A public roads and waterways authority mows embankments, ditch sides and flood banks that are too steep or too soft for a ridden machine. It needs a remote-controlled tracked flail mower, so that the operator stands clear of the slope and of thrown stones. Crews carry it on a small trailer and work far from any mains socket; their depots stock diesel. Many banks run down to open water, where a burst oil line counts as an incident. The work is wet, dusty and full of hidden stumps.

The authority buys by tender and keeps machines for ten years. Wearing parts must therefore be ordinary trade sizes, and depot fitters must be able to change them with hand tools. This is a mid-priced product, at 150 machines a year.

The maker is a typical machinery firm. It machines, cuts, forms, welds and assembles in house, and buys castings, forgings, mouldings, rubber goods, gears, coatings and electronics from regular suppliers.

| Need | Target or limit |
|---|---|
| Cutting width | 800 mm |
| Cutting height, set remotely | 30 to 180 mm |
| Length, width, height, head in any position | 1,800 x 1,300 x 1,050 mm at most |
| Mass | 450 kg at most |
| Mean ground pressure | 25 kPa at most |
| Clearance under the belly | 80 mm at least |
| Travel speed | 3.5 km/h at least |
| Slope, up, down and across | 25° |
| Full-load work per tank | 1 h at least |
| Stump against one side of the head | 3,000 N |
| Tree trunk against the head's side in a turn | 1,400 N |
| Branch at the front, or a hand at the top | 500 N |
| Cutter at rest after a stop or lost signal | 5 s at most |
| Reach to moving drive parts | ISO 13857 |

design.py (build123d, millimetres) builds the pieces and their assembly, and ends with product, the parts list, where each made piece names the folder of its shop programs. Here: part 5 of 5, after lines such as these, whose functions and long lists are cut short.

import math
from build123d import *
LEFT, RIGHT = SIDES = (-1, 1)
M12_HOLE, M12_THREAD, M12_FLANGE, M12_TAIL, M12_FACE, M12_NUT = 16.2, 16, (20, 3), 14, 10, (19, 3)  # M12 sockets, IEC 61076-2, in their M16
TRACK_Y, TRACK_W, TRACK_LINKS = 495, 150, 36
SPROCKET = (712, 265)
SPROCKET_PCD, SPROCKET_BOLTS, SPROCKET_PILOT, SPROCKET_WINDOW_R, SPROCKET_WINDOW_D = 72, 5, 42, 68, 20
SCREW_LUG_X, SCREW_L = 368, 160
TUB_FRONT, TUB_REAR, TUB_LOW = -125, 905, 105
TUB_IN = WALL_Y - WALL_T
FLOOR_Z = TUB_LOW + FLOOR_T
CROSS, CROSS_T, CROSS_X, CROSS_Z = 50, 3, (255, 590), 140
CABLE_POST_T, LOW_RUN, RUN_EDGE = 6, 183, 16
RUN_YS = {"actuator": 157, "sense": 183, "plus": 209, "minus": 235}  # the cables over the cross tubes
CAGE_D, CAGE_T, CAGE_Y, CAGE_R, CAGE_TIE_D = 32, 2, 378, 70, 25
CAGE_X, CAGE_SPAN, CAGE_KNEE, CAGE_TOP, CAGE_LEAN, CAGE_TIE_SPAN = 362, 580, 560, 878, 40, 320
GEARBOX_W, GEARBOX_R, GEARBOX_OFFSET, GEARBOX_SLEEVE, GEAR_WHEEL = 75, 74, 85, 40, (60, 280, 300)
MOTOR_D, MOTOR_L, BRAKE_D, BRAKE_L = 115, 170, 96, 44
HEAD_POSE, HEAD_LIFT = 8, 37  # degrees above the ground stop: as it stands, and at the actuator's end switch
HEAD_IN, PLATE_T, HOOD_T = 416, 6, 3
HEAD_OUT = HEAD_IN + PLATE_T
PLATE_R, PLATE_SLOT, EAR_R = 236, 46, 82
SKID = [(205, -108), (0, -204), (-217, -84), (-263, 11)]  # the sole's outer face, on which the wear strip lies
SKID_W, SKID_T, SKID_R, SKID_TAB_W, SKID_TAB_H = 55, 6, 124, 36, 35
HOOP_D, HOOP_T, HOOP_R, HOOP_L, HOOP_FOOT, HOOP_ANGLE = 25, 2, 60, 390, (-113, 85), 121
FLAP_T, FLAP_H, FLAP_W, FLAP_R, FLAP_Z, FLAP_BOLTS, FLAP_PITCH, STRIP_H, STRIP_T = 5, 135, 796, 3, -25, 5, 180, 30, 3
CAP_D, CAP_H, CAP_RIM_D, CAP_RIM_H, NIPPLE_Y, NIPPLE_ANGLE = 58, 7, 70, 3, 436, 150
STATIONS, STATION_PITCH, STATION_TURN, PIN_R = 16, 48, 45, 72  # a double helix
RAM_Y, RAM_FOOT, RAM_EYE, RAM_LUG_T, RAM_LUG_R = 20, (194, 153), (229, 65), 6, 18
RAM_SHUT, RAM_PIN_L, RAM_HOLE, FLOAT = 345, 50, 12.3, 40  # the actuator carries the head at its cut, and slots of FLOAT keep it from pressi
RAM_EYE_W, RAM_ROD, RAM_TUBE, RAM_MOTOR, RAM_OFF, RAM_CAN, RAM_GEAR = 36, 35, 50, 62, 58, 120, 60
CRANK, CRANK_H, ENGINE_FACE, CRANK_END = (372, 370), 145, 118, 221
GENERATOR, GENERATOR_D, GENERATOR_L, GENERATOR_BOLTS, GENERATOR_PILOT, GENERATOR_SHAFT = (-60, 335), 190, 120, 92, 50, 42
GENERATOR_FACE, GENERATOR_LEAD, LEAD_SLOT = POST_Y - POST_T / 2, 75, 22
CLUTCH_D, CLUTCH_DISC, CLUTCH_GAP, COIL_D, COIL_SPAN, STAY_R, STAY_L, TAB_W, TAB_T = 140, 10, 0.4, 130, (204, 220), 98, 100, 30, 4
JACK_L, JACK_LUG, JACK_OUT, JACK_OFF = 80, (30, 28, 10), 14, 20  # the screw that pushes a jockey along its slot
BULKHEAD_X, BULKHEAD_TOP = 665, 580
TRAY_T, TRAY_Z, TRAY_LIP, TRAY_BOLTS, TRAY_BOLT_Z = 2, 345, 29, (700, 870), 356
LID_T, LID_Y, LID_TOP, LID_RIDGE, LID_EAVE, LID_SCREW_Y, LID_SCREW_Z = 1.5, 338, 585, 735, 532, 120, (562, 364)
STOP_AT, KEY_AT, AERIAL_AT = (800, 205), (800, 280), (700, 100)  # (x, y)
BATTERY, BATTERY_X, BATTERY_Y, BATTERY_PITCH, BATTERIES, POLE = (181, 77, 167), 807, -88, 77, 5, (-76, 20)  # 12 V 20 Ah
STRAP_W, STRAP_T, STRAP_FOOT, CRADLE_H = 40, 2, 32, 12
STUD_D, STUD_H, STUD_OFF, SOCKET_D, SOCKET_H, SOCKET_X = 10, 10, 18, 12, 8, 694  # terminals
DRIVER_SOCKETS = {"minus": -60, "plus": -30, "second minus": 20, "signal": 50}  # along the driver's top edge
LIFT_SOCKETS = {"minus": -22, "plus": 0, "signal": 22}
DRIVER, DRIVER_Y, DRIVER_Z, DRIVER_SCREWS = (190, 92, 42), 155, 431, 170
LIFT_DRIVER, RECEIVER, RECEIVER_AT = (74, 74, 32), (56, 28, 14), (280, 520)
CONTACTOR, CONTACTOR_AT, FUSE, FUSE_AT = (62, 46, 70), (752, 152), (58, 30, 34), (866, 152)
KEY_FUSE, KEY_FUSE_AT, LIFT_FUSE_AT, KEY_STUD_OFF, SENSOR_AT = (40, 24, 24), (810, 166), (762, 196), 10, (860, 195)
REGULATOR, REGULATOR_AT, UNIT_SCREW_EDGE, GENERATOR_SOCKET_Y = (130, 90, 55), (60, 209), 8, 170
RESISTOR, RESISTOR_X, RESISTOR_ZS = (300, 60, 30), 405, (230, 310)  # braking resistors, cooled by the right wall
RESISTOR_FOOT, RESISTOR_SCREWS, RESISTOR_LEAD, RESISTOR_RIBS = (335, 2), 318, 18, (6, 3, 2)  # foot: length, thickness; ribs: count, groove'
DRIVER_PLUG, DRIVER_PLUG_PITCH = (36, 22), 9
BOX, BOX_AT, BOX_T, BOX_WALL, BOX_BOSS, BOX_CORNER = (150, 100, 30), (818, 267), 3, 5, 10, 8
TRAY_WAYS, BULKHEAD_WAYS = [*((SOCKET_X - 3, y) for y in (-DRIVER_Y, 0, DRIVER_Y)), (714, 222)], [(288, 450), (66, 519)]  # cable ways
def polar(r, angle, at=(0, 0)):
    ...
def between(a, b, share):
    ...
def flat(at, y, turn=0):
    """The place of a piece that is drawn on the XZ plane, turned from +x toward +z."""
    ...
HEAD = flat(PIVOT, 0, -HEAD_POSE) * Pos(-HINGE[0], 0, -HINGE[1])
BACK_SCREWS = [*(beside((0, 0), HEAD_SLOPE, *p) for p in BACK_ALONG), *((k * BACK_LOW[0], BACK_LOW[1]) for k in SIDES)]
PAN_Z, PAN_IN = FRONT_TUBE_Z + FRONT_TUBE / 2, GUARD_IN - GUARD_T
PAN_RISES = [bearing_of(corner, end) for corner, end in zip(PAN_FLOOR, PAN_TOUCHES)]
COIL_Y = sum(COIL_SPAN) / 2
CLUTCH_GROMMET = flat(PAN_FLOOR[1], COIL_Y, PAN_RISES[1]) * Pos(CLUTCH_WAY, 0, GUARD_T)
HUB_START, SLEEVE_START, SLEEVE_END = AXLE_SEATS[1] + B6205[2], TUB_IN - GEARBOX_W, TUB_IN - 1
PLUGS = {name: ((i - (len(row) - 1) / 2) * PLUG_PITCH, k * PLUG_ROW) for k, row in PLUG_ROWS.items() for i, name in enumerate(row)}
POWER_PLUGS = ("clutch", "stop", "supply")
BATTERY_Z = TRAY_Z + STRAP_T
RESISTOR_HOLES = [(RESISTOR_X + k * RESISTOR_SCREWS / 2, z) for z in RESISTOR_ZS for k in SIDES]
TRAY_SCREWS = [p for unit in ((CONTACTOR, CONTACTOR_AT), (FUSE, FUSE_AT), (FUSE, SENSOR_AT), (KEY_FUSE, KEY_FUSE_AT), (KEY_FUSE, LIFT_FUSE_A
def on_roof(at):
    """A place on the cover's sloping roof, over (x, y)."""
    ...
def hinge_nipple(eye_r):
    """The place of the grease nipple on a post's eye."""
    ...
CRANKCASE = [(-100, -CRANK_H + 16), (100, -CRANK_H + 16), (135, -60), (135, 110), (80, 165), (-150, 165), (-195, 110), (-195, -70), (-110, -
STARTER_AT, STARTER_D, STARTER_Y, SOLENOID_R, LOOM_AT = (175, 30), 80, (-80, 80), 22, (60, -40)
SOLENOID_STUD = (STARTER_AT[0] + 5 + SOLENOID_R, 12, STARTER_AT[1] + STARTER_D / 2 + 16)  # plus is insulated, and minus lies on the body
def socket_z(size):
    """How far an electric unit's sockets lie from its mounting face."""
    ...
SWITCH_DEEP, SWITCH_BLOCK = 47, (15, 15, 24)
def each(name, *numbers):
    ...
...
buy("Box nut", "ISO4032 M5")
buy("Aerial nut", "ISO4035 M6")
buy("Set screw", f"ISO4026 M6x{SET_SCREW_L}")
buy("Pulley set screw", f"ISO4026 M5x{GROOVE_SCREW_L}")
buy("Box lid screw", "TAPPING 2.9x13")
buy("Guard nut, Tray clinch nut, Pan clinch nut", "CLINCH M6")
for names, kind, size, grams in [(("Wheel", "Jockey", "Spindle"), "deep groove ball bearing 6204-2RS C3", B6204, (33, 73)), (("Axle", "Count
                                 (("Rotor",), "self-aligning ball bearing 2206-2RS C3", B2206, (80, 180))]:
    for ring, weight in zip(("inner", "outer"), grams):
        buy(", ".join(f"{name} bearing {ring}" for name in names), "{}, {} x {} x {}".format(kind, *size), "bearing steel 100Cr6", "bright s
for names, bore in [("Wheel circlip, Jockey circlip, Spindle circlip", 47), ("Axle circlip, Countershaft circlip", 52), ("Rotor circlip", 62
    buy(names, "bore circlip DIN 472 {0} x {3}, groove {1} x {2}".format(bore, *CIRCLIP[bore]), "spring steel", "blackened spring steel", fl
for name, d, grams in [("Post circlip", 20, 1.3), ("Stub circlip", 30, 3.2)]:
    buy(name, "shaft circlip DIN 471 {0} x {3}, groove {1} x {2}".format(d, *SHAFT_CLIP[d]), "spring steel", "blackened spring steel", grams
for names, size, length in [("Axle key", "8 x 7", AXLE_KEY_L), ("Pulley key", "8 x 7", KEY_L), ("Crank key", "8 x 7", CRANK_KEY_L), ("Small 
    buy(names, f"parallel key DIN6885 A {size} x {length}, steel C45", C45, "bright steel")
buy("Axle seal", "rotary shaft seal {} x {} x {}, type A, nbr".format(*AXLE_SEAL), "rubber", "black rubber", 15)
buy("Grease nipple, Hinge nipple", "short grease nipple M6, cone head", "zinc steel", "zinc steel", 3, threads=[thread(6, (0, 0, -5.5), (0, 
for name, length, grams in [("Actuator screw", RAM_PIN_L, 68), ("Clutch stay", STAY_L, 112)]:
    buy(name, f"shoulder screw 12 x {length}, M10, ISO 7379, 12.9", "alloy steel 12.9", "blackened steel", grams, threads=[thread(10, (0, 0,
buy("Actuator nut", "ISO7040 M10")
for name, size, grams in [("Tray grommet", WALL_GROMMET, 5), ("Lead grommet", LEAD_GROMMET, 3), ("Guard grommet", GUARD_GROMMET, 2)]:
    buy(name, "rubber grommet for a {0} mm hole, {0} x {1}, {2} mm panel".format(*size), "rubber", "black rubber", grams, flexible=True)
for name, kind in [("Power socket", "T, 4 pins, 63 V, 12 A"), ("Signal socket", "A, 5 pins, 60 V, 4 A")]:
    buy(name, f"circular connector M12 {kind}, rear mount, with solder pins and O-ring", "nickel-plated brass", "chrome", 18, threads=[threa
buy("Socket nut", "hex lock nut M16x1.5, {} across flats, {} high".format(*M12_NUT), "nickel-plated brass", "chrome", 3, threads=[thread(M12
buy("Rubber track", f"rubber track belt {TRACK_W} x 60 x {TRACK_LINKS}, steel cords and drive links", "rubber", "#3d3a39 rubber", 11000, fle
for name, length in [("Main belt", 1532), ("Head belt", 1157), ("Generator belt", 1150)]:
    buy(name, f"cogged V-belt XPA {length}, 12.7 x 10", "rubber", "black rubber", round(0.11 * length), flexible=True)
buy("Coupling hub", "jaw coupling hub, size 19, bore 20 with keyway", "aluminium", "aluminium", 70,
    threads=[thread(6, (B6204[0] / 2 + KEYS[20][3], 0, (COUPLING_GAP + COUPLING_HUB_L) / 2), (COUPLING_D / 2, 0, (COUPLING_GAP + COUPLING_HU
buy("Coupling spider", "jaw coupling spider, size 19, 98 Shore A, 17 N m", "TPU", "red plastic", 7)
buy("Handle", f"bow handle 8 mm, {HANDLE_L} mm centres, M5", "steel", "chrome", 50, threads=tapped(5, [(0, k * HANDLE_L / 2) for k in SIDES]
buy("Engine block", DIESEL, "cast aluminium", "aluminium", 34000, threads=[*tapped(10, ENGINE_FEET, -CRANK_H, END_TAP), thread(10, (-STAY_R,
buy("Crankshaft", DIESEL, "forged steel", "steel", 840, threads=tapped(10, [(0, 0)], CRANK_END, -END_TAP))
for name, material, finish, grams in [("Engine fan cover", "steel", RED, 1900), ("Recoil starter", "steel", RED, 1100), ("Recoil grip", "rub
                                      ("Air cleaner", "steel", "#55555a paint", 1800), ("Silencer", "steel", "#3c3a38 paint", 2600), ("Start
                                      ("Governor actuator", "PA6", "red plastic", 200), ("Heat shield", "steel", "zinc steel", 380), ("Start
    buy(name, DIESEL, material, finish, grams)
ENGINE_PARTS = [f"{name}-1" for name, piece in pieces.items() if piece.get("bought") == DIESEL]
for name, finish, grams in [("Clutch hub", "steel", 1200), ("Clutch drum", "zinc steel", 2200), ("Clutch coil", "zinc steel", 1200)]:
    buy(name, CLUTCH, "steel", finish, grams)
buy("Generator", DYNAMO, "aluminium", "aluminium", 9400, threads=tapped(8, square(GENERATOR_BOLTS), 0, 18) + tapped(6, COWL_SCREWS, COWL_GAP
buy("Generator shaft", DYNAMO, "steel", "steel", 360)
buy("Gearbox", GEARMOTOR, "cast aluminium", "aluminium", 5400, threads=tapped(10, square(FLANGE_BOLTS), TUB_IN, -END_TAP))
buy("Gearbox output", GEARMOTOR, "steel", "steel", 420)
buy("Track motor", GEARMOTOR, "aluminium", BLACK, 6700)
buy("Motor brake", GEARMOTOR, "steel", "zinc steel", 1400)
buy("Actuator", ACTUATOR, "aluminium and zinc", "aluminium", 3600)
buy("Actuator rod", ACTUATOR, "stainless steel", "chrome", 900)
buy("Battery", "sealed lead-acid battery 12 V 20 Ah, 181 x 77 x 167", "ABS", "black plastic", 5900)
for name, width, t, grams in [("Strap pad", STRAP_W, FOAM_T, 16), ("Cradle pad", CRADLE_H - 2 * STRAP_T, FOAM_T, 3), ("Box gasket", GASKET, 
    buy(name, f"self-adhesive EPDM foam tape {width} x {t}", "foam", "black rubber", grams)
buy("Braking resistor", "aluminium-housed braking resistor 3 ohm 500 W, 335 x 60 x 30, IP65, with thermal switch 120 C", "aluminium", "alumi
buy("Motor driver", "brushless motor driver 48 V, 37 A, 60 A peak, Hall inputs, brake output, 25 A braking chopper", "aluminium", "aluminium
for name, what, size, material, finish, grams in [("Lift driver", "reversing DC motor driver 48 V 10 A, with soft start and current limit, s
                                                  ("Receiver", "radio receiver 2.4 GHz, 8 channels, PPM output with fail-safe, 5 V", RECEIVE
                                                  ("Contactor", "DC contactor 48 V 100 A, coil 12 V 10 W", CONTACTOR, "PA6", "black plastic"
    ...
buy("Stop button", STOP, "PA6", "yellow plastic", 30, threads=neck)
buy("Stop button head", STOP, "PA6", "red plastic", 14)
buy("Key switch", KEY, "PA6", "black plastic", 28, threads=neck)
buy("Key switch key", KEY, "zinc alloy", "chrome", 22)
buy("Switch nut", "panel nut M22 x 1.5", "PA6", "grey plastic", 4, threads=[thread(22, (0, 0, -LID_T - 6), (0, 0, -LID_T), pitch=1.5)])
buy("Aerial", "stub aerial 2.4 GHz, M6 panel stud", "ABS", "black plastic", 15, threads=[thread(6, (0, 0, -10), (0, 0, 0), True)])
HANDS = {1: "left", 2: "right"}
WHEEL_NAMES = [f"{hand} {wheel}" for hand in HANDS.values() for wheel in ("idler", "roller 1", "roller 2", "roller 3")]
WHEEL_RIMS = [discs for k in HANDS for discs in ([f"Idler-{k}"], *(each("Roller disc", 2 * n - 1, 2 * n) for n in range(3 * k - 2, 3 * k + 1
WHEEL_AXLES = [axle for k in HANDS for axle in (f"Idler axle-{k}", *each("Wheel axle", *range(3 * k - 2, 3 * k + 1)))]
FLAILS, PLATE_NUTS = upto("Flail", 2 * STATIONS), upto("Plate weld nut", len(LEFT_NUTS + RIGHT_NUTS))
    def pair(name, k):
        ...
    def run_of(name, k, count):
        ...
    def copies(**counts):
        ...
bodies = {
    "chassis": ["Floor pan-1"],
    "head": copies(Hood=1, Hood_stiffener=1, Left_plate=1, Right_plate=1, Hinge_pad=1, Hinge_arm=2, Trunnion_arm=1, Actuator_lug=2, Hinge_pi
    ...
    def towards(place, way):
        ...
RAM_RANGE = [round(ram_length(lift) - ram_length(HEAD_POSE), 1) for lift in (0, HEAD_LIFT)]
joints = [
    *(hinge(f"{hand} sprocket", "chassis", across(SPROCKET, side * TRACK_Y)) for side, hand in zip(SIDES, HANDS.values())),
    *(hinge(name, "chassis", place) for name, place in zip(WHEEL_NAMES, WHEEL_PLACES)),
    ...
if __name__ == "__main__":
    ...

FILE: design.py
    couples = [
        {"follows": "countershaft", "drive": "crankshaft", "between": ["Main pulley-1", "Clutch drum-1"], "belt": "Main belt-1"},
        {"follows": "rotor", "drive": "countershaft", "between": ["Head pulley-1", "Head pulley-2"], "belt": "Head belt-1"},
        {"follows": "jockey", "drive": "countershaft", "between": ["Jockey pulley-1", "Head pulley-2"], "belt": "Head belt-1"},
        {"follows": "main jockey", "drive": "crankshaft", "between": ["Jockey pulley-2", "Clutch drum-1"], "belt": "Main belt-1"},
        {"follows": "generator", "drive": "crankshaft", "between": ["Generator pulley-1", "Crank pulley-1"], "belt": "Generator belt-1"},
        *({"follows": name, "drive": f"{HANDS[k // 4 + 1]} sprocket", "between": [discs[k // 4 - 1], f"Sprocket-{k // 4 + 1}"], "belt": f"Rubber track-{k // 4 + 1}"} for k, (name, discs) in enumerate(zip(WHEEL_NAMES, WHEEL_RIMS))),
    ]

    # ------------------------------------------------------------ joins
    def joined(how, firsts, seconds):
        """Each of firsts to its share of seconds."""
        count = max(len(firsts), len(seconds))
        return [[firsts[k * len(firsts) // count], seconds[k * len(seconds) // count], how] for k in range(count)]

    WALLS, PLATES, ROTOR_HOUSINGS = ["Left wall-1", "Right wall-1"], ["Left plate-1", "Right plate-1"], ["Floating housing-1", "Rotor housing-1"]
    WELDS = [  # MIG fillets; TIG on the 1.5 mm covers; the nuts are projection welded
        (["Floor pan-1"], [*WALLS, "Front tube-1", "Centre post-1", "Jockey bracket-1", *upto("Actuator foot", 2)]),
        (["Front tube-1"], [*WALLS, "Centre post-1"]),
        *(([tube], [*WALLS, "Engine bed-1", *upto("Track beam", 2)]) for tube in upto("Cross tube", 2)),
        (["Cross tube-1"], ["Centre post-1", "Jockey bracket-1", *upto("Actuator foot", 2)]),
        (["Cross tube-2"], upto("Gusset", 2)), (WALLS, upto("Gusset", 2)),
        (["Right wall-1"], ["Side post-1", "Guard bracket-1", "Jockey bracket-1"]), (["Right plate-1", "Jockey bracket-1"], upto("Jack lug", 2)),
        *(([f"Wheel hub-{k}"], discs) for k, discs in enumerate(WHEEL_RIMS, 1)), (["Spindle tube-1"], ["Spindle flange-1", "Spindle collar-1"]), (["Pan band-1"], ["Pan face-1", "Pan back-1"]),
        (upto("Cross tube", 2), upto("Cable post", 2)), (upto("Track beam", 2), upto("Beam web", 4)), (upto("Track beam", 2), upto("Screw lug", 2)), (upto("Idler fork", 2), upto("Push bar", 2)),
        (upto("Axle housing", 2), upto("Axle flange", 2)), ([*ROTOR_HOUSINGS, "Trunnion-1"], upto("Bearing flange", 3)),
        (upto("Cage hoop", 2), upto("Cage foot", 4)), *(([tie], upto("Cage hoop", 2)) for tie in upto("Cage tie", 2)),
        (["Hood-1"], [*PLATES, *copies(Hinge_pad=1, Trunnion_arm=1, Actuator_lug=2)]), (["Hinge pad-1"], upto("Hinge arm", 2)), (["Hood stiffener-1"], ["Hood-1", *PLATES]),
        (upto("Skid sole", 2), upto("Skid tab", 6)), (["Front hoop-1"], copies(Hoop_bar=2, Hoop_tab=2)),
        (["Rotor tube-1"], copies(Rotor_disc=2, Flail_lug=2 * STATIONS, Balance_weight=4)), (upto("Rotor disc", 2), ["Left stub-1", "Drive stub-1"]),
        (["Belt cover band-1"], ["Belt cover face-1"]), (["Guard band-1"], ["Guard face-1", "Guard back-1"]), (["Cowl band-1"], ["Cowl face-1"]), (["Rear cover-1"], upto("Cover side", 2)),
        (["Battery tray-1"], copies(Battery_cradle=1, Tray_weld_nut=4)), (PLATES[:1], PLATE_NUTS[: len(LEFT_NUTS)]), (PLATES[1:], PLATE_NUTS[len(LEFT_NUTS) :]),
    ]
    PRESSED = [
        (["Centre post-1", "Side post-1"], ["Hinge bush-1", "Trunnion bush-1"]),
        (WHEEL_AXLES, upto("Wheel bearing inner", 16)), (upto("Wheel hub", 8), upto("Wheel bearing outer", 16)),
        (upto("Sprocket axle", 2), upto("Axle bearing inner", 4)), (upto("Axle housing", 2), upto("Axle bearing outer", 4)), (upto("Axle housing", 2), upto("Axle seal", 2)),
        (["Left stub-1", "Drive stub-1"], upto("Rotor bearing inner", 2)), (["Rotor housing-1"], ["Rotor bearing outer-2"]),
        (["Countershaft-1"], upto("Countershaft bearing inner", 2)), (["Trunnion-1"], ["Countershaft bearing outer-2"]),
        (["Cross shaft-1"], upto("Spindle bearing inner", 2)), (["Spindle tube-1"], upto("Spindle bearing outer", 2)),
        (["Jockey post-1", "Long jockey post-1"], upto("Jockey bearing inner", 4)), (upto("Jockey pulley", 2), upto("Jockey bearing outer", 4)),
        (["Guard back-1", "Pan back-1"], upto("Guard nut", 4)), (["Guard face-1"], ["Guard nut-5"]), (["Battery tray-1"], upto("Tray clinch nut", 4)), (["Floor pan-1"], upto("Pan clinch nut", 2)),
    ]
    SOCKETS = copies(Power_socket=len(POWER_PLUGS), Signal_socket=len(PLUGS) - len(POWER_PLUGS))
    SNAPPED = [(["Battery tray-1"], upto("Tray grommet", 6)), (["Pan band-1"], ["Guard grommet-1"]), (upto("Cable post", 2), upto("Lead grommet", 8)), (["Floating housing-1"], ["Bearing cap-1"])]
    GLUED = [(["Battery strap-1", "Battery cradle-1", "Control box-1"], ["Strap pad-1", "Cradle pad-1", "Box gasket-1"])]
    SOLDERED = [(["Control board-1"], SOCKETS)]
    joins = [join for how, rows in (("weld", WELDS), ("press", PRESSED), ("snap", SNAPPED), ("glue", GLUED), ("solder", SOLDERED)) for row in rows for join in joined(how, *row)]

    # ------------------------------------------------------------ order of assembly
    ABOVE, BELOW, AHEAD, BEHIND, OUT = [0, 0, 1], [0, 0, -1], [-1, 0, 0], [1, 0, 0], {1: [0, -1, 0], 2: [0, 1, 0]}
    IN, PORT, STARBOARD = {1: OUT[2], 2: OUT[1]}, OUT[1], OUT[2]
    HEAD_UP, HEAD_DOWN, HEAD_BACK = (towards(HEAD, way) for way in (ABOVE, BELOW, BEHIND))

    def put(what, way=None, travel=60):
        step = {"put": [what] if isinstance(what, str) else what}
        return {**step, "from": way, "travel": travel} if way else step

    def steer(what, *moves):
        return {**put(what), "path": [[far * k for k in way] for way, far in moves]}

    def wound(what):  # belts and tracks are endless, and are worked over their wheels with the tensioners slack
        return {**put(what), "in_place": "wound"}

    def group(name, *steps):
        return {"group": name, "steps": list(steps)}

    def bearing(name, n):
        return [f"{name} bearing inner-{n}", f"{name} bearing outer-{n}"]

    # A screw that has no locking patch, lock nut or second nut is set with thread locker.
    def screwed(name, numbers, way, travel=45):
        """Through bolts from one side, and their nuts from the other."""
        return [put(each(f"{name} bolt", *numbers), way, travel), put(each(f"{name} nut", *numbers), [-k for k in way], 20)]

    def end_fixing(n, way):
        return [put(f"End washer-{n}", way, 25), put(f"End bolt-{n}", way, 45)]

    def pinned(n):
        return [put(f"Actuator screw-{n}", STARBOARD, 80), put(f"Actuator nut-{n}", PORT, 20)]

    def jockey(n, post, out, back):
        """The pulley on its post; out is the way that the post points."""
        return group(f"jockey {n}", put(post), put(bearing("Jockey", 2 * n - 1), out), put(bearing("Jockey", 2 * n), out), put(f"Post circlip-{n}", out),
                     put(f"Jockey pulley-{n}", back, 170), put(f"Jockey circlip-{n}", out))

    def jack(n):
        up = towards(JACKS[n - 1][0], ABOVE)
        return [group(f"jack {n}", put(f"Jack screw-{n}"), put(f"Jack nut-{n}", [-k for k in up], JACK_L)), put(f"@jack {n}", up, JACK_L)]

    order = [
        put("Floor pan-1"), put(upto("Pan clinch nut", 2), AHEAD, 15), put("Front tube-1", ABOVE), steer("Centre post-1", (BEHIND, 1), (ABOVE, 300)), put(upto("Actuator foot", 2), ABOVE, 300),
        put("Left wall-1", PORT), put("Right wall-1", STARBOARD), put(upto("Cross tube", 2), PORT, 800), put("Engine bed-1", ABOVE, 250), put("Side post-1", ABOVE, 200),
        put(["Guard bracket-1", "Jockey bracket-1"], ABOVE, 300), put("Jack lug-2", PORT),
        put(upto("Gusset", 2), BEHIND, 350), put("Track beam-1", PORT), put("Track beam-2", STARBOARD), put(upto("Beam web", 4), BELOW, 120), put(upto("Screw lug", 2), ABOVE, 250),
        put(upto("Cable post", 2), ABOVE, 250), put("Hinge bush-1", STARBOARD, 30), put("Trunnion bush-1", PORT, 30), put(upto("Hinge nipple", 2), towards(hinge_nipple(0), ABOVE), 15), put(upto("Lead grommet", 8), BEHIND, 15),
    ]
    for k, hand in HANDS.items():
        out, back = OUT[k], IN[k]
        order += [put(f"Tension screw-{k}", BEHIND, SCREW_L + 5), put(f"Tension nut-{3 * k - 2}", AHEAD, SCREW_L), put(f"Tension nut-{3 * k - 1}", AHEAD, SCREW_L),
                  group(f"{hand} fork", put(f"Idler fork-{k}"), put(f"Push bar-{k}", BEHIND)), put(f"@{hand} fork", AHEAD, 400), put(f"Tension nut-{3 * k}", AHEAD, 110)]
        for n in range(4 * k - 3, 4 * k + 1):
            name = WHEEL_NAMES[n - 1]
            order += [group(f"{name} shell", put(f"Wheel hub-{n}"), *(put(disc, way) for disc, way in zip(WHEEL_RIMS[n - 1], (back, out)))),
                      group(name, put(WHEEL_AXLES[n - 1]), put(bearing("Wheel", 2 * n - 1), back), put(bearing("Wheel", 2 * n), out), put(f"@{name} shell", back, 100), put(f"Wheel circlip-{n}", out)),
                      put(f"@{name}", AHEAD if n % 4 == 1 else BELOW, 150), put(f"Axle bolt-{2 * n - 1}", back, 30), put(f"Axle bolt-{2 * n}", out, 30)]
        order += [
            group(f"{hand} axle", put(f"Sprocket axle-{k}"), put(bearing("Axle", 2 * k - 1), back, 130), put(bearing("Axle", 2 * k), out, 90), put(f"Axle key-{2 * k}", BEHIND, 20)),
            group(f"{hand} final drive", put(f"Axle housing-{k}"), put(f"Axle flange-{k}", back), put(f"@{hand} axle", out, 220), put(f"Axle circlip-{k}", out), put(f"Axle seal-{k}", out)),
            put(f"@{hand} final drive", out, 200), put(f"Axle key-{2 * k - 1}", BEHIND, 20),
            steer([f"{name}-{k}" for name in ("Gearbox", "Gearbox output", "Track motor", "Motor brake")], (back, GEARBOX_W + 1), (ABOVE, 250)),
            put(run_of("Gearbox bolt", k, 4), out, 40), put(f"Sprocket hub-{k}", out, 70), steer(f"Sprocket-{k}", (out, 22), (ABOVE, 200)), put(run_of("Sprocket bolt", k, SPROCKET_BOLTS), out, 40), *end_fixing(k, out),
        ]
    order += [
        steer(upto("Braking resistor", 2), (PORT, 80), (ABOVE, 300)), put(upto("Resistor screw", len(RESISTOR_HOLES)), PORT, 40),
        put(["Actuator-1", "Actuator rod-1"], ABOVE, 400), *pinned(1), put("Regulator-1", ABOVE, 300), put(upto("Regulator screw", 2), BELOW, 15),
        group("pan", put("Pan band-1"), put("Pan face-1", PORT), put("Pan back-1", STARBOARD), put(each("Guard nut", 3, 4), PORT, 20), put("Guard grommet-1", towards(CLUTCH_GROMMET, BELOW), 15)),
        steer("@pan", (ABOVE, 30), (PORT, 30), (ABOVE, 300)), put(each("Guard screw", 3, 4), STARBOARD, 20), put(each("Pan screw", 1, 2), ABOVE, 20),
        jockey(2, "Long jockey post-1", PORT, STARBOARD), steer("@jockey 2", (PORT, 4), (AHEAD, 35), (ABOVE, 300)), steer("Slot cover-2", (STARBOARD, 10), (AHEAD, 70), (ABOVE, 200)),
        steer("Jockey bolt-2", (STARBOARD, 30), (AHEAD, 70), (ABOVE, 200)), *jack(2),
        group("cross shaft", put("Cross shaft-1"), put(bearing("Spindle", 1), PORT, 70), put(bearing("Spindle", 2), STARBOARD, 70), put(each("Small key", 2, 3), BEHIND, 20), put("Coupling hub-2", PORT), put("Set screw-2", BEHIND, 15)),
        group("spindle", put("Spindle tube-1"), put("Spindle flange-1", PORT), put("Spindle collar-1", STARBOARD), put("@cross shaft", STARBOARD, 170), put("Spindle circlip-1", STARBOARD), put("Coupling spider-1", PORT),
              put("Generator pulley-1", STARBOARD, 45), put("Pulley set screw-1", BEHIND, 35)),
        put("@spindle", ABOVE, 300),
        group("cowl", put("Cowl band-1"), put("Cowl face-1", PORT)),
        group("generator", put(["Generator-1", "Generator shaft-1"]), put("Small key-1", BEHIND, 20), put("Coupling hub-1", STARBOARD), put("Set screw-1", BEHIND, 15), put("@cowl", PORT, 160), put(upto("Cowl screw", 3), PORT, 20)),
        steer("@generator", (PORT, 65), (ABOVE, 300)), put(upto("Generator bolt", 4), STARBOARD, 35),
        group("engine", put(ENGINE_PARTS), put("Crank key-1", BEHIND, 20), put("Crank pulley-1", STARBOARD, 100), put(["Clutch hub-1", "Clutch drum-1", "Clutch coil-1"], STARBOARD, 80), *end_fixing(6, STARBOARD),
              put("Clutch stay-1", STARBOARD, 120)),
        # The engine's three belts slip on over the clutch and its stay together; for a change, only the guard and the clutch's plug come off.
        put("@engine", ABOVE, 400), put(upto("Engine bolt", 4), BELOW, 150), wound("Generator belt-1"),

        # The flails are weighed and paired within 2 g. The rotor is balanced in two planes, to G 6.3 at 2900 rpm, by where its four weights are welded.
        *(group(f"flail {n}", put(f"Flail bush-{n}"), put(f"Flail-{2 * n - 1}", PORT, 20), put(f"Flail-{2 * n}", STARBOARD, 20)) for n in range(1, STATIONS + 1)),
        group("rotor", put("Rotor tube-1"), put("Rotor disc-1", PORT), put("Rotor disc-2", STARBOARD), put("Left stub-1", PORT), put("Drive stub-1", STARBOARD),
              *(put(pair("Flail lug", n), towards(place, BEHIND)) for n, place in enumerate(FLAIL_STATIONS, 1)), *(put(f"Balance weight-{n}", towards(place, BEHIND)) for n, place in enumerate(WEIGHT_PLACES, 1)),
              *(step for n, place in enumerate(FLAIL_STATIONS, 1) for step in (put(f"@flail {n}", towards(place, BEHIND)), *screwed("Flail", [n], PORT)))),
        *(group(f"{hand} housing", put(ROTOR_HOUSINGS[k - 1]), put(f"Bearing flange-{k}", IN[k]), put(f"Grease nipple-{k}", towards(ROTOR_ENDS[k - 1], (*polar(1, NIPPLE_ANGLE), 0)), 15)) for k, hand in HANDS.items()),
        *(group(f"{hand} skid", put(f"Skid sole-{k}"), put(run_of("Skid tab", k, 3), OUT[k]), put(f"Wear strip-{k}", HEAD_DOWN),
                *(step for n in (2 * k - 1, 2 * k) for step in screwed("Wear", [n], towards(WEAR_FIXINGS[n - 1][0], ABOVE)))) for k, hand in HANDS.items()),
        group("left side", put("Left plate-1"), put(PLATE_NUTS[: len(LEFT_NUTS)], STARBOARD)), group("right side", put("Right plate-1"), put(PLATE_NUTS[len(LEFT_NUTS) :], PORT), put("Jack lug-1", STARBOARD)),
        jockey(1, "Jockey post-1", STARBOARD, PORT),
        group("head", put("Hood-1"), put("Hood stiffener-1", HEAD_DOWN), put("@left side", PORT), put("@right side", STARBOARD), put("Hinge pad-1", HEAD_BACK), put(copies(Hinge_arm=2, Trunnion_arm=1, Actuator_lug=2), HEAD_BACK),
              put("Hood rib-1", HEAD_UP), *screwed("Rib", (1, 2), HEAD_UP), put("Rear flap-1", HEAD_BACK), put("Flap strip-1", HEAD_BACK), *screwed("Flap", range(1, FLAP_BOLTS + 1), HEAD_BACK),
              put(upto("Cover post", 2), STARBOARD), *(steer(f"Post bolt-{n}", (PORT, 35), (way, 450)) for n, way in enumerate((HEAD_DOWN, HEAD_UP), 1)),
              put("@rotor", HEAD_DOWN, 400),
              *(step for k, hand in HANDS.items() for step in (put(f"@{hand} housing", OUT[k], 130), put(run_of("Housing bolt", k, 4), OUT[k]), put(bearing("Rotor", k), OUT[k], 70),
                                                              put(f"@{hand} skid", OUT[k], 70), put(run_of("Skid bolt", k, 3), OUT[k]))),
              put("Stub circlip-1", PORT), put("Rotor circlip-1", STARBOARD), put("Bearing cap-1", PORT, 20), put("Belt cover back-1", STARBOARD, 120), put(upto("Back screw", len(BACK_SCREWS)), STARBOARD, 20),
              put("@jockey 1", STARBOARD, 100), steer("Slot cover-1", (PORT, 10), (HEAD_BACK, 150)), steer("Jockey bolt-1", (PORT, 35), (HEAD_BACK, 150)), *jack(1)),
        put("@head", AHEAD, 300), put("Hinge pin-1", PORT, 40), *end_fixing(7, STARBOARD), *pinned(2),
        group("countershaft", put("Countershaft-1"), put(bearing("Countershaft", 2), STARBOARD, 70), put("Pulley key-2", HEAD_BACK, 15)),
        group("trunnion", put("Trunnion-1"), put("Bearing flange-3", STARBOARD), put("@countershaft", STARBOARD, 330), put("Countershaft circlip-1", STARBOARD), put(bearing("Countershaft", 1), PORT, 80)),
        put("@trunnion", STARBOARD, 330), put(run_of("Housing bolt", 3, 4), STARBOARD), steer("Pulley key-1", (HEAD_BACK, 6), (STARBOARD, 60)), steer("Pulley key-3", (HEAD_BACK, 6), (ABOVE, 200)),
        put("Main pulley-1", PORT, 70), *end_fixing(5, PORT), put(upto("Head pulley", 2), STARBOARD), *end_fixing(3, STARBOARD), *end_fixing(4, STARBOARD),
        wound(upto("Head belt", 2)), wound(upto("Main belt", 2)),
        group("belt cover", put("Belt cover band-1"), put("Belt cover face-1", STARBOARD)), put("@belt cover", STARBOARD, 120), put(upto("Belt cover bolt", 2), STARBOARD, 30),
        group("guard", put("Guard band-1"), put("Guard face-1", PORT), put("Guard back-1", STARBOARD), put(upto("Guard nut", 2), PORT, 20), put("Guard nut-5", STARBOARD, 20)),
        steer("@guard", (towards(GUARD, ABOVE), 140), (ABOVE, 300)), steer("Guard screw-1", (STARBOARD, 20), (AHEAD, 60), (ABOVE, 150)), put("Guard screw-2", STARBOARD, 20), put("Pan screw-3", PORT, 20),

        group("board", put("Control board-1"), put(SOCKETS, ABOVE), put("Box lid-1", ABOVE), put(upto("Socket nut", len(PLUGS)), ABOVE, 15)),
        group("tray", put("Battery tray-1"), put("Battery cradle-1", ABOVE), put("Cradle pad-1", BEHIND, 20), put(each("Tray weld nut", 1, 2), STARBOARD, 15), put(each("Tray weld nut", 3, 4), PORT, 15),
              put(each("Tray clinch nut", 1, 2), BEHIND, 15), put(each("Tray clinch nut", 3, 4), BELOW, 15), put(upto("Tray grommet", 4), BELOW, 12), put(each("Tray grommet", 5, 6), BEHIND, 15),
              put(copies(Motor_driver=2, Lift_driver=1, Receiver=1), BEHIND), put(copies(Driver_screw=4, Bulkhead_screw=4), AHEAD, 20), put(copies(Contactor=1, Fuse_holder=1, Charge_sensor=1, Key_fuse_holder=1, Lift_fuse_holder=1, Control_box=1), ABOVE, 250),
              put(upto("Tray screw", len(TRAY_SCREWS)), BELOW, 20), put(upto("Box screw", 2), BELOW, 20), put(upto("Box nut", 2), ABOVE), put("Box gasket-1", ABOVE),
              put("@board", ABOVE), put(upto("Box lid screw", 4), ABOVE, 20)),
        steer("@tray", (AHEAD, 8), (ABOVE, 300)), put(pair("Tray bolt", 1), PORT, 25), put(pair("Tray bolt", 2), STARBOARD, 25), *(put(copy, ABOVE, 250) for copy in upto("Battery", BATTERIES)),
        group("strap", put("Battery strap-1"), put("Strap pad-1", BELOW, 200)), put("@strap", ABOVE, 250), put(upto("Strap screw", 2), ABOVE, 20),
        group("rear cover", put("Rear cover-1"), put("Cover side-1", PORT), put("Cover side-2", STARBOARD), put(upto("Handle", 2), ABOVE), put(upto("Handle screw", 4), BELOW, 20),
              put(["Stop button-1", "Stop button head-1"], towards(on_roof(STOP_AT), ABOVE)), put(["Key switch-1", "Key switch key-1"], towards(on_roof(KEY_AT), ABOVE)),
              put(upto("Switch nut", 2), towards(on_roof(KEY_AT), BELOW)), put("Aerial-1", ABOVE, 20), put("Aerial nut-1", BELOW, 20)),
        put("@rear cover", ABOVE, 260), put(each("Cover screw", 1, 2), AHEAD, 15), put(each("Cover screw", 3, 4), BEHIND, 15),
        wound(upto("Rubber track", 2)),
        group("cage", put(upto("Cage tie", 2)), put("Cage hoop-1", PORT), put("Cage hoop-2", STARBOARD), put(upto("Cage foot", 4), BELOW)), put("@cage", ABOVE, 500),
        *(steer(run_of("Cage bolt", k, 4), (ABOVE, 25), (OUT[k], 250)) for k in HANDS), put(upto("Cage nut", 8), BELOW, 20),
        group("hoop", put("Front hoop-1"), put(upto("Hoop bar", 2), towards(HOOP, AHEAD), 300), put(upto("Hoop tab", 2), towards(HOOP, BELOW))),
        put("@hoop", towards(HOOP, BEHIND), 200), *(put(pair("Hoop bolt", k), OUT[k]) for k in HANDS),
    ]

    # ------------------------------------------------------------ cables
    # Rails
    #   48 V, 100 A fuse: batteries 1 to 4 in series. Plus runs through the fuse, the charge sensor and the contactor, in 16 mm2, and on to
    #     both motor drivers (37 A each, 60 A for seconds) in 10 mm2. The generator feeds this rail through the regulator, with up to 53 A;
    #     the regulator reads the sensor, and holds the batteries' own charge to 6 A and to 56 V, less when they are warm.
    #     Downhill the motors feed the rail, with 1.3 kW on 30 degrees and 2 kW on 45. From 57.5 V each driver's chopper burns that in its
    #     own 3 ohm resistor (19 A, 2.2 kW for both), through a silicone lead of 2.5 mm2, also when the contactor is open.
    #   48 V, 10 A fuse: from the contactor to the lift driver and the actuator (5 A), in 1.5 mm2.
    #   12 V: battery 5, charged by the engine's coil, for the starter (150 A while cranking). Its minus lies on the engine and so on
    #     the frame, and is bonded to battery 1's minus. Both leads are 16 mm2, so that a 48 V fault to the frame opens the 100 A fuse.
    #   12 V, 10 A fuse: from battery 5 through the key switch to the board, for the clutch (4 A), the contactor's coil (0.8 A),
    #     the fuel solenoid (1 A) and the engine's starter relay (0.2 A). With the key off nothing draws on any battery.
    #   5 V, 1 A: from the board's own converter, for its processor and the receiver.
    # Motors, brakes, sensors and stops
    #   Each track motor has its own driver, with a phase cable, a Hall sensor cable and a brake cable; the brake is on without current.
    #   Each driver takes speed, direction and enable from the board through its signal cable. If its resistor's thermal switch opens, it pulls
    #     the common enable low, and both tracks stop on their brakes.
    #   The lift driver starts the actuator softly, limits its current, and reports the 48 V to the board; the end switches are in the actuator.
    #   The clutch lead switches the rotor on, whatever the engine's speed; without current the clutch opens and its brake stops the rotor.
    #   The engine's loom carries starter relay, fuel solenoid, governor and oil switch.
    #   One NC contact of the stop button feeds contactor, clutch, fuel solenoid and starter relay: it drops the drivers and the lift, sets
    #     all three brakes and shuts off the fuel. The other tells the processor, which then waits for a reset from the handset.
    #     The processor drops the same outputs when the receiver loses its link, and starts the engine only with the clutch open.
    #   The board switches each of these four coils in its plus, and its return is a core of its own: a fault to the frame opens the 10 A fuse
    #     and starts nothing. Clutch and starter relay have two switches in series. The processor reads every switch's output back, and
    #     opens them all if one is live unbidden.
    # The leads of stop button, key switch and aerial lie in loops, so that the cover can be tipped aside with them plugged in.
    def cable(d, colour, *corners, end="chassis"):
        """A run through its corners, each rounded to three and a quarter diameters."""
        points = [Vector(p) for p in corners]
        ways = [(b - a).normalized() for a, b in zip(points, points[1:])]
        through = [(points[0], ways[0])]
        for corner, come, go in zip(points[1:], ways, ways[1:]):
            reach = 3.25 * d * math.tan(math.radians(come.get_angle(go)) / 2)
            through += [(corner - come * reach, come), (corner + go * reach, go)]
        return {"d": d, "finish": f"{colour} plastic", "through": [["chassis", list(p), list(way)] for p, way in through] + [[end, list(points[-1]), list(ways[-1])]]}

    def at_z(point, z):
        return (point[0], point[1], z)

    def arch(d, colour, start, end, z, *between_them):
        """Up from one terminal, across at height z, and down to the other."""
        return cable(d, colour, start, at_z(start, z), *between_them, at_z(end, z), end)

    def pole(n, k, aside=(0, 0)):
        """The top of a battery's pole, or the side on which a ring terminal leaves it."""
        return (BATTERY_X + POLE[0] + aside[0] * STUD_D / 2, BATTERY_YS[n - 1] + k * POLE[1] + aside[1] * STUD_D / 2, BATTERY_Z + BATTERY[2] + STUD_H / (1 + any(aside)))

    def stud(at, size, x, y=0):
        return (at[0] + x, at[1] + y, TRAY_Z + size[2] + STUD_H)

    def top_socket(size, y, z):
        return (PANEL_X + socket_z(size), y, z + size[1] / 2 + SOCKET_H)

    def driver(side, name):
        return top_socket(DRIVER, side * DRIVER_Y + DRIVER_SOCKETS[name], DRIVER_Z)

    def lift(name):
        return top_socket(LIFT_DRIVER, LIFT_SOCKETS[name], DRIVER_Z)

    def plug(name, aside=0):
        return (BOX_AT[0] + PLUGS[name][0] + aside, BOX_AT[1] + PLUGS[name][1], TRAY_Z + BOX[2] + M12_FACE)

    def switch(at, y, down=0):
        return tuple((on_roof(at) * Pos(0, y, -SWITCH_DEEP - down)).position)

    def regulator(y, way=1, out=0):
        return (REGULATOR_AT[0] + way * (REGULATOR[1] / 2 + SOCKET_H + out), y, FLOOR_Z + socket_z(REGULATOR))

    def motor_cables(side, resistor_z):
        top, level = DRIVER_Z - DRIVER[1] / 2 - SOCKET_H, SPROCKET[1]
        motor, brake = (SPROCKET[0] + GEARBOX_OFFSET - d / 2 - 5 for d in (MOTOR_D, BRAKE_D))
        phase, hall, lead, brake_y = (side * y for y in (DRIVER_Y, DRIVER_Y + DRIVER_PLUG_PITCH, DRIVER_Y - DRIVER_PLUG_PITCH, SLEEVE_START - MOTOR_L - BRAKE_L / 2))
        chopper, gland = (SOCKET_X - DRIVER_PLUG_PITCH, phase, top), (RESISTOR_X + RESISTOR[0] / 2 + SOCKET_H, TUB_IN - socket_z(RESISTOR), resistor_z + RESISTOR_LEAD)
        return [cable(10, "orange", (SOCKET_X, phase, top), (SOCKET_X, phase, level), (motor, phase, level)), cable(5, "grey", (SOCKET_X, hall, top), (SOCKET_X, hall, level), (motor, hall, level)),
                cable(5, "black", (SOCKET_X, lead, top), (SOCKET_X, lead, level + 45), (SOCKET_X, brake_y, level), (brake, brake_y, level)),
                cable(7, "white", chopper, at_z(chopper, resistor_z), (DROP_X, *gland[1:]), gland)]

    PLUS, MINUS, DROP_X, LOOP_X = 1, -1, BULKHEAD_X - 45, TUB_REAR - 25
    BOND = [pole(n, MINUS, (1, 0)) for n in (5, 1)]
    FUSE_IN, FUSE_OUT = (stud(FUSE_AT, FUSE, k * STUD_OFF) for k in (1, -1))
    SENSOR_IN, SENSE, SENSOR_OUT = (stud(SENSOR_AT, FUSE, k * STUD_OFF) for k in (1, 0, -1))
    KEY_FUSE_IN, KEY_FUSE_OUT = (stud(KEY_FUSE_AT, KEY_FUSE, k * KEY_STUD_OFF) for k in (1, -1))
    LIFT_FUSE_IN, LIFT_FUSE_OUT = (stud(LIFT_FUSE_AT, KEY_FUSE, k * KEY_STUD_OFF) for k in (-1, 1))
    CONTACTOR_IN, CONTACTOR_OUT, COIL = (stud(CONTACTOR_AT, CONTACTOR, *p) for p in ((STUD_OFF,), (-STUD_OFF,), (0, STUD_OFF - 3)))
    (LOOM_Y, LOOM_Z), (STARTER_WAY, POLE_Z), CHARGE_WAY = *BULKHEAD_WAYS, TRAY_WAYS[3]
    SOLENOID = (CRANK[0] + SOLENOID_STUD[0], CRANK[1] + SOLENOID_STUD[2])
    ENGINE_PLUG = (CRANK[0] + CRANKCASE[2][0] + SOCKET_H, LOOM_AT[0], CRANK[1] + LOOM_AT[1])
    RAM_PLUG = tuple((RAM * Pos(0, -RAM_MOTOR / 2 - 3, RAM_EYE_W / 2 + 4 + RAM_GEAR / 2)).position)
    LIFT_OUT = (PANEL_X + socket_z(LIFT_DRIVER), 0, DRIVER_Z - LIFT_DRIVER[1] / 2 - SOCKET_H)
    COIL_PLUG = (CRANK[0], COIL_Y, CRANK[1] - COIL_D / 2 - SOCKET_H)
    TO_COIL = (CLUTCH_GROMMET.position.X - CRANK[0]) / math.sin(math.radians(PAN_RISES[1]))
    PAN_OUTSIDE, PAN_INSIDE = (tuple((CLUTCH_GROMMET * Pos(0, 0, k * TO_COIL)).position) for k in SIDES)
    LEAD_X, LEAD_Y, GENERATOR_IN = GENERATOR[0] + GENERATOR_LEAD, PAN_IN - 40, regulator(GENERATOR_SOCKET_Y, -1)
    RADIO_IN, RADIO_OUT = (top_socket(RECEIVER, RECEIVER_AT[0] + k * RECEIVER[0] / 5, RECEIVER_AT[1]) for k in SIDES)
    cables = [
        *(cable(8, "red", pole(n, PLUS, (0, 1)), pole(n + 1, MINUS, (0, -1))) for n in (1, 2, 3)),
        cable(7, "red", pole(4, PLUS), at_z(pole(4, PLUS), 554), at_z(FUSE_IN, 520), FUSE_IN),
        arch(7, "red", FUSE_OUT, SENSOR_IN, 414),
        arch(7, "red", SENSOR_OUT, CONTACTOR_IN, 450),
        arch(6, "red", CONTACTOR_OUT, driver(RIGHT, "plus"), 512),
        arch(6, "red", (CONTACTOR_OUT[0] + 3, *CONTACTOR_OUT[1:]), driver(LEFT, "plus"), 568, (SOCKET_X + 20, 60, 568)),
        cable(6, "black", pole(1, MINUS, (-1, 0)), at_z(driver(LEFT, "minus"), POLE_Z), driver(LEFT, "minus")),
        arch(6, "black", pole(1, MINUS), driver(RIGHT, "minus"), 556),
        *(lead for side, z in zip(SIDES, RESISTOR_ZS) for lead in motor_cables(side, z)),
        arch(3, "red", CONTACTOR_OUT, LIFT_FUSE_IN, 437),
        arch(3, "red", LIFT_FUSE_OUT, lift("plus"), 498, (SOCKET_X + 12, 115, 498), (SOCKET_X + 12, 30, 498)),
        arch(3, "black", driver(LEFT, "second minus"), lift("minus"), 503),
        arch(3, "red", pole(5, PLUS), KEY_FUSE_IN, 538),
        cable(3, "red", KEY_FUSE_OUT, at_z(KEY_FUSE_OUT, 430), (LOOP_X, 185, 430), (LOOP_X, 250, 440), switch(KEY_AT, -4, 60), switch(KEY_AT, -4)),
        cable(3, "red", switch(KEY_AT, 4), switch(KEY_AT, 4, 30), (LOOP_X, 280, 495), at_z(plug("supply", -2), 440), plug("supply", -2)),
        cable(3, "black", pole(5, MINUS), at_z(pole(5, MINUS), 546), (LOOP_X - 30, 125, 530), (LOOP_X + 10, 215, 470), at_z(plug("supply", 2), 420), plug("supply", 2)),
        cable(7, "black", BOND[0], *((BATTERY_X - STRAP_W, y, z) for _, y, z in BOND), BOND[1]),
        arch(4, "grey", plug("coil"), COIL, 445),
        cable(5, "yellow", plug("stop"), at_z(plug("stop"), 450), (LOOP_X, 228, 455), (LOOP_X, 185, 478), switch(STOP_AT, 0, 40), switch(STOP_AT, 0)),
        cable(5, "grey", plug("right driver"), at_z(plug("right driver"), 460), (SOCKET_X + 50, 230, 510), at_z(driver(RIGHT, "signal"), 510), driver(RIGHT, "signal")),
        cable(5, "grey", plug("left driver"), at_z(plug("left driver"), 490), (760, 110, 540), at_z(driver(LEFT, "signal"), 540), driver(LEFT, "signal")),
        cable(4, "grey", plug("lift"), at_z(plug("lift"), 470), (790, 140, 490), (SOCKET_X + 12, 120, 508), (SOCKET_X + 12, 50, 508), at_z(lift("signal"), 508), lift("signal")),
        cable(4, "grey", plug("receiver"), at_z(plug("receiver"), 480), (760, 245, 500), (SOCKET_X + 20, RADIO_OUT[1], 562), at_z(RADIO_OUT, 562), RADIO_OUT),
        cable(2, "black", RADIO_IN, at_z(RADIO_IN, 555), (LID_RIDGE + 15, 250, 555), (LID_RIDGE + 15, AERIAL_AT[1], 555), (*AERIAL_AT, 562), (*AERIAL_AT, LID_TOP - 10)),
        cable(6, "black", LIFT_OUT, at_z(LIFT_OUT, LOW_RUN + 30), (DROP_X + 35, RUN_YS["actuator"], LOW_RUN), (CROSS_X[0] - 40, RUN_YS["actuator"], LOW_RUN), (RAM_PLUG[0], RUN_YS["actuator"], RAM_PLUG[2]), RAM_PLUG, end="actuator"),
        cable(6, "black", plug("engine"), at_z(plug("engine"), LOOM_Z - 6), (SOCKET_X + 20, LOOM_Y - 4, LOOM_Z - 6), (DROP_X + 12, LOOM_Y - 4, LOOM_Z - 6), (DROP_X, *ENGINE_PLUG[1:]), ENGINE_PLUG),
        cable(5, "black", plug("clutch"), at_z(plug("clutch"), LOOM_Z + 6), (SOCKET_X + 20, LOOM_Y + 4, LOOM_Z + 6), (DROP_X, LOOM_Y + 4, LOOM_Z + 6), (DROP_X - 25, COIL_Y, LOOM_Z + 6),
              (DROP_X - 25, *PAN_OUTSIDE[1:]), PAN_OUTSIDE, PAN_INSIDE, COIL_PLUG),

        *(cable(7, colour, pole(5, k, (-1, 0)), (SOCKET_X, STARTER_WAY + 6 * k, POLE_Z), (DROP_X + 10, STARTER_WAY + 6 * k, POLE_Z), (DROP_X, k * SOLENOID_STUD[1], SOLENOID[1]),
                (SOLENOID[0] + SOCKET_H * (k == PLUS), k * SOLENOID_STUD[1], SOLENOID[1]))
          for k, colour in ((PLUS, "red"), (MINUS, "black"))),
        cable(9, "orange", (LEAD_X, GENERATOR_FACE, GENERATOR[1]), (LEAD_X, LEAD_Y, GENERATOR[1]), regulator(LEAD_Y, -1, 50), regulator(GENERATOR_SOCKET_Y, -1, 50), GENERATOR_IN),
        *(cable(d, colour, regulator(RUN_YS[run]), regulator(RUN_YS[run], out=35), (CROSS_X[0] - 55, RUN_YS[run], LOW_RUN), (DROP_X, RUN_YS[run], LOW_RUN), (CHARGE_WAY[0], CHARGE_WAY[1] + y, LOW_RUN),
                (CHARGE_WAY[0], CHARGE_WAY[1] + y, z), at_z(end, z), end)
          for d, colour, run, y, z, end in ((4, "grey", "sense", -7, 474, SENSE), (6, "red", "plus", 0, 462, CONTACTOR_IN), (6, "black", "minus", 7, 525, driver(RIGHT, "second minus")))),
    ]

    product = {
        "name": "Remote-controlled tracked flail mower",
        "yearly": 150,
        "pieces": pieces,
        "bodies": bodies,
        "joins": joins,
        "joints": joints,
        "loops": [{"between": ["actuator rod", "float pin"], "at": [RAM_TOP[0], RAM_Y, RAM_TOP[1]], "axis": [0, 1, 0]}],
        "stops": [{"joint": "lift", "at": -HEAD_POSE, "between": ["Hood-1", "Centre post-1"]}, *({"joint": "float", "at": at, "between": ["Actuator screw-2", "Actuator lug-1"]} for at in (0, FLOAT))],
        "couples": couples,
        "followers": [{"joint": "float", "between": ["Actuator screw-2", "Actuator lug-1"], "toward": -1}],  # the head's weight keeps the slots' front ends on the pin
        "drives": [
            *({"joint": f"{hand} sprocket", "by": [f"Gearbox-{k}", f"Gearbox output-{k}"], "rated": 110, "peak": 175, "speed": 666, "brake": True} for k, hand in HANDS.items()),
            {"joint": "ram", "by": ["Actuator-1", "Actuator rod-1"], "rated": 6000, "peak": 6000, "speed": 14, "brake": True},
            {"joint": "crankshaft", "by": ["Engine block-1", "Crankshaft-1"], "rated": 25, "peak": 28, "speed": 21600},
        ],
        "tools": [{"on": "Hood-1", "at": list(HEAD.position), "payload_kg": 10}],
        "cables": cables,
        "order": order,
        "show": [
            {"move": {"ram": RAM_RANGE[1]}, "seconds": 1.5},
            {"move": {"ram": RAM_RANGE[0] + 5, "crankshaft": 450}, "seconds": 1.5},
            {"move": {"crankshaft": 2250, "left sprocket": -360, "right sprocket": -360}, "seconds": 2, "steady": True},
            {"move": {"crankshaft": 3150, "left sprocket": -540, "right sprocket": -180, "ram": 0}, "seconds": 1.5, "steady": True},
        ],
        "spec": {
            "size": [1590, 1140, 895], "grams": 350000, "volts": 48,
            "work": [{"drive": "ram", "by": "motor", "out": "lift", "travel": HEAD_LIFT, "newtons": 250000, "rated": 6000}],
            "loads": [
                {"on": "Front hoop-1", "newtons": 500, "way": BEHIND, "at": list((HOOP * Pos(HOOP_L, 0, 0)).position)},  # a branch
                {"on": "Cage hoop-1", "newtons": 500, "way": STARBOARD, "at": [CAGE_X, -CAGE_Y, CAGE_TOP]},  # a hand
                {"on": "Left plate-1", "newtons": 1400, "way": STARBOARD, "at": list((HEAD * Pos(-EAR_R, -HEAD_OUT, 0)).position)},  # a turn on the spot, against a trunk
                {"on": "Sprocket-1", "newtons": 3000, "way": BELOW, "at": [SPROCKET[0], -TRACK_Y, SPROCKET[1]]},  # the track, at peak torque
                {"on": "Skid sole-1", "newtons": 3000, "way": BEHIND, "at": list((HEAD * flat(between(*SKID[1:3], 0.5), -HEAD_IN - SKID_W / 2)).position)},  # a stump
            ],
        },
    }
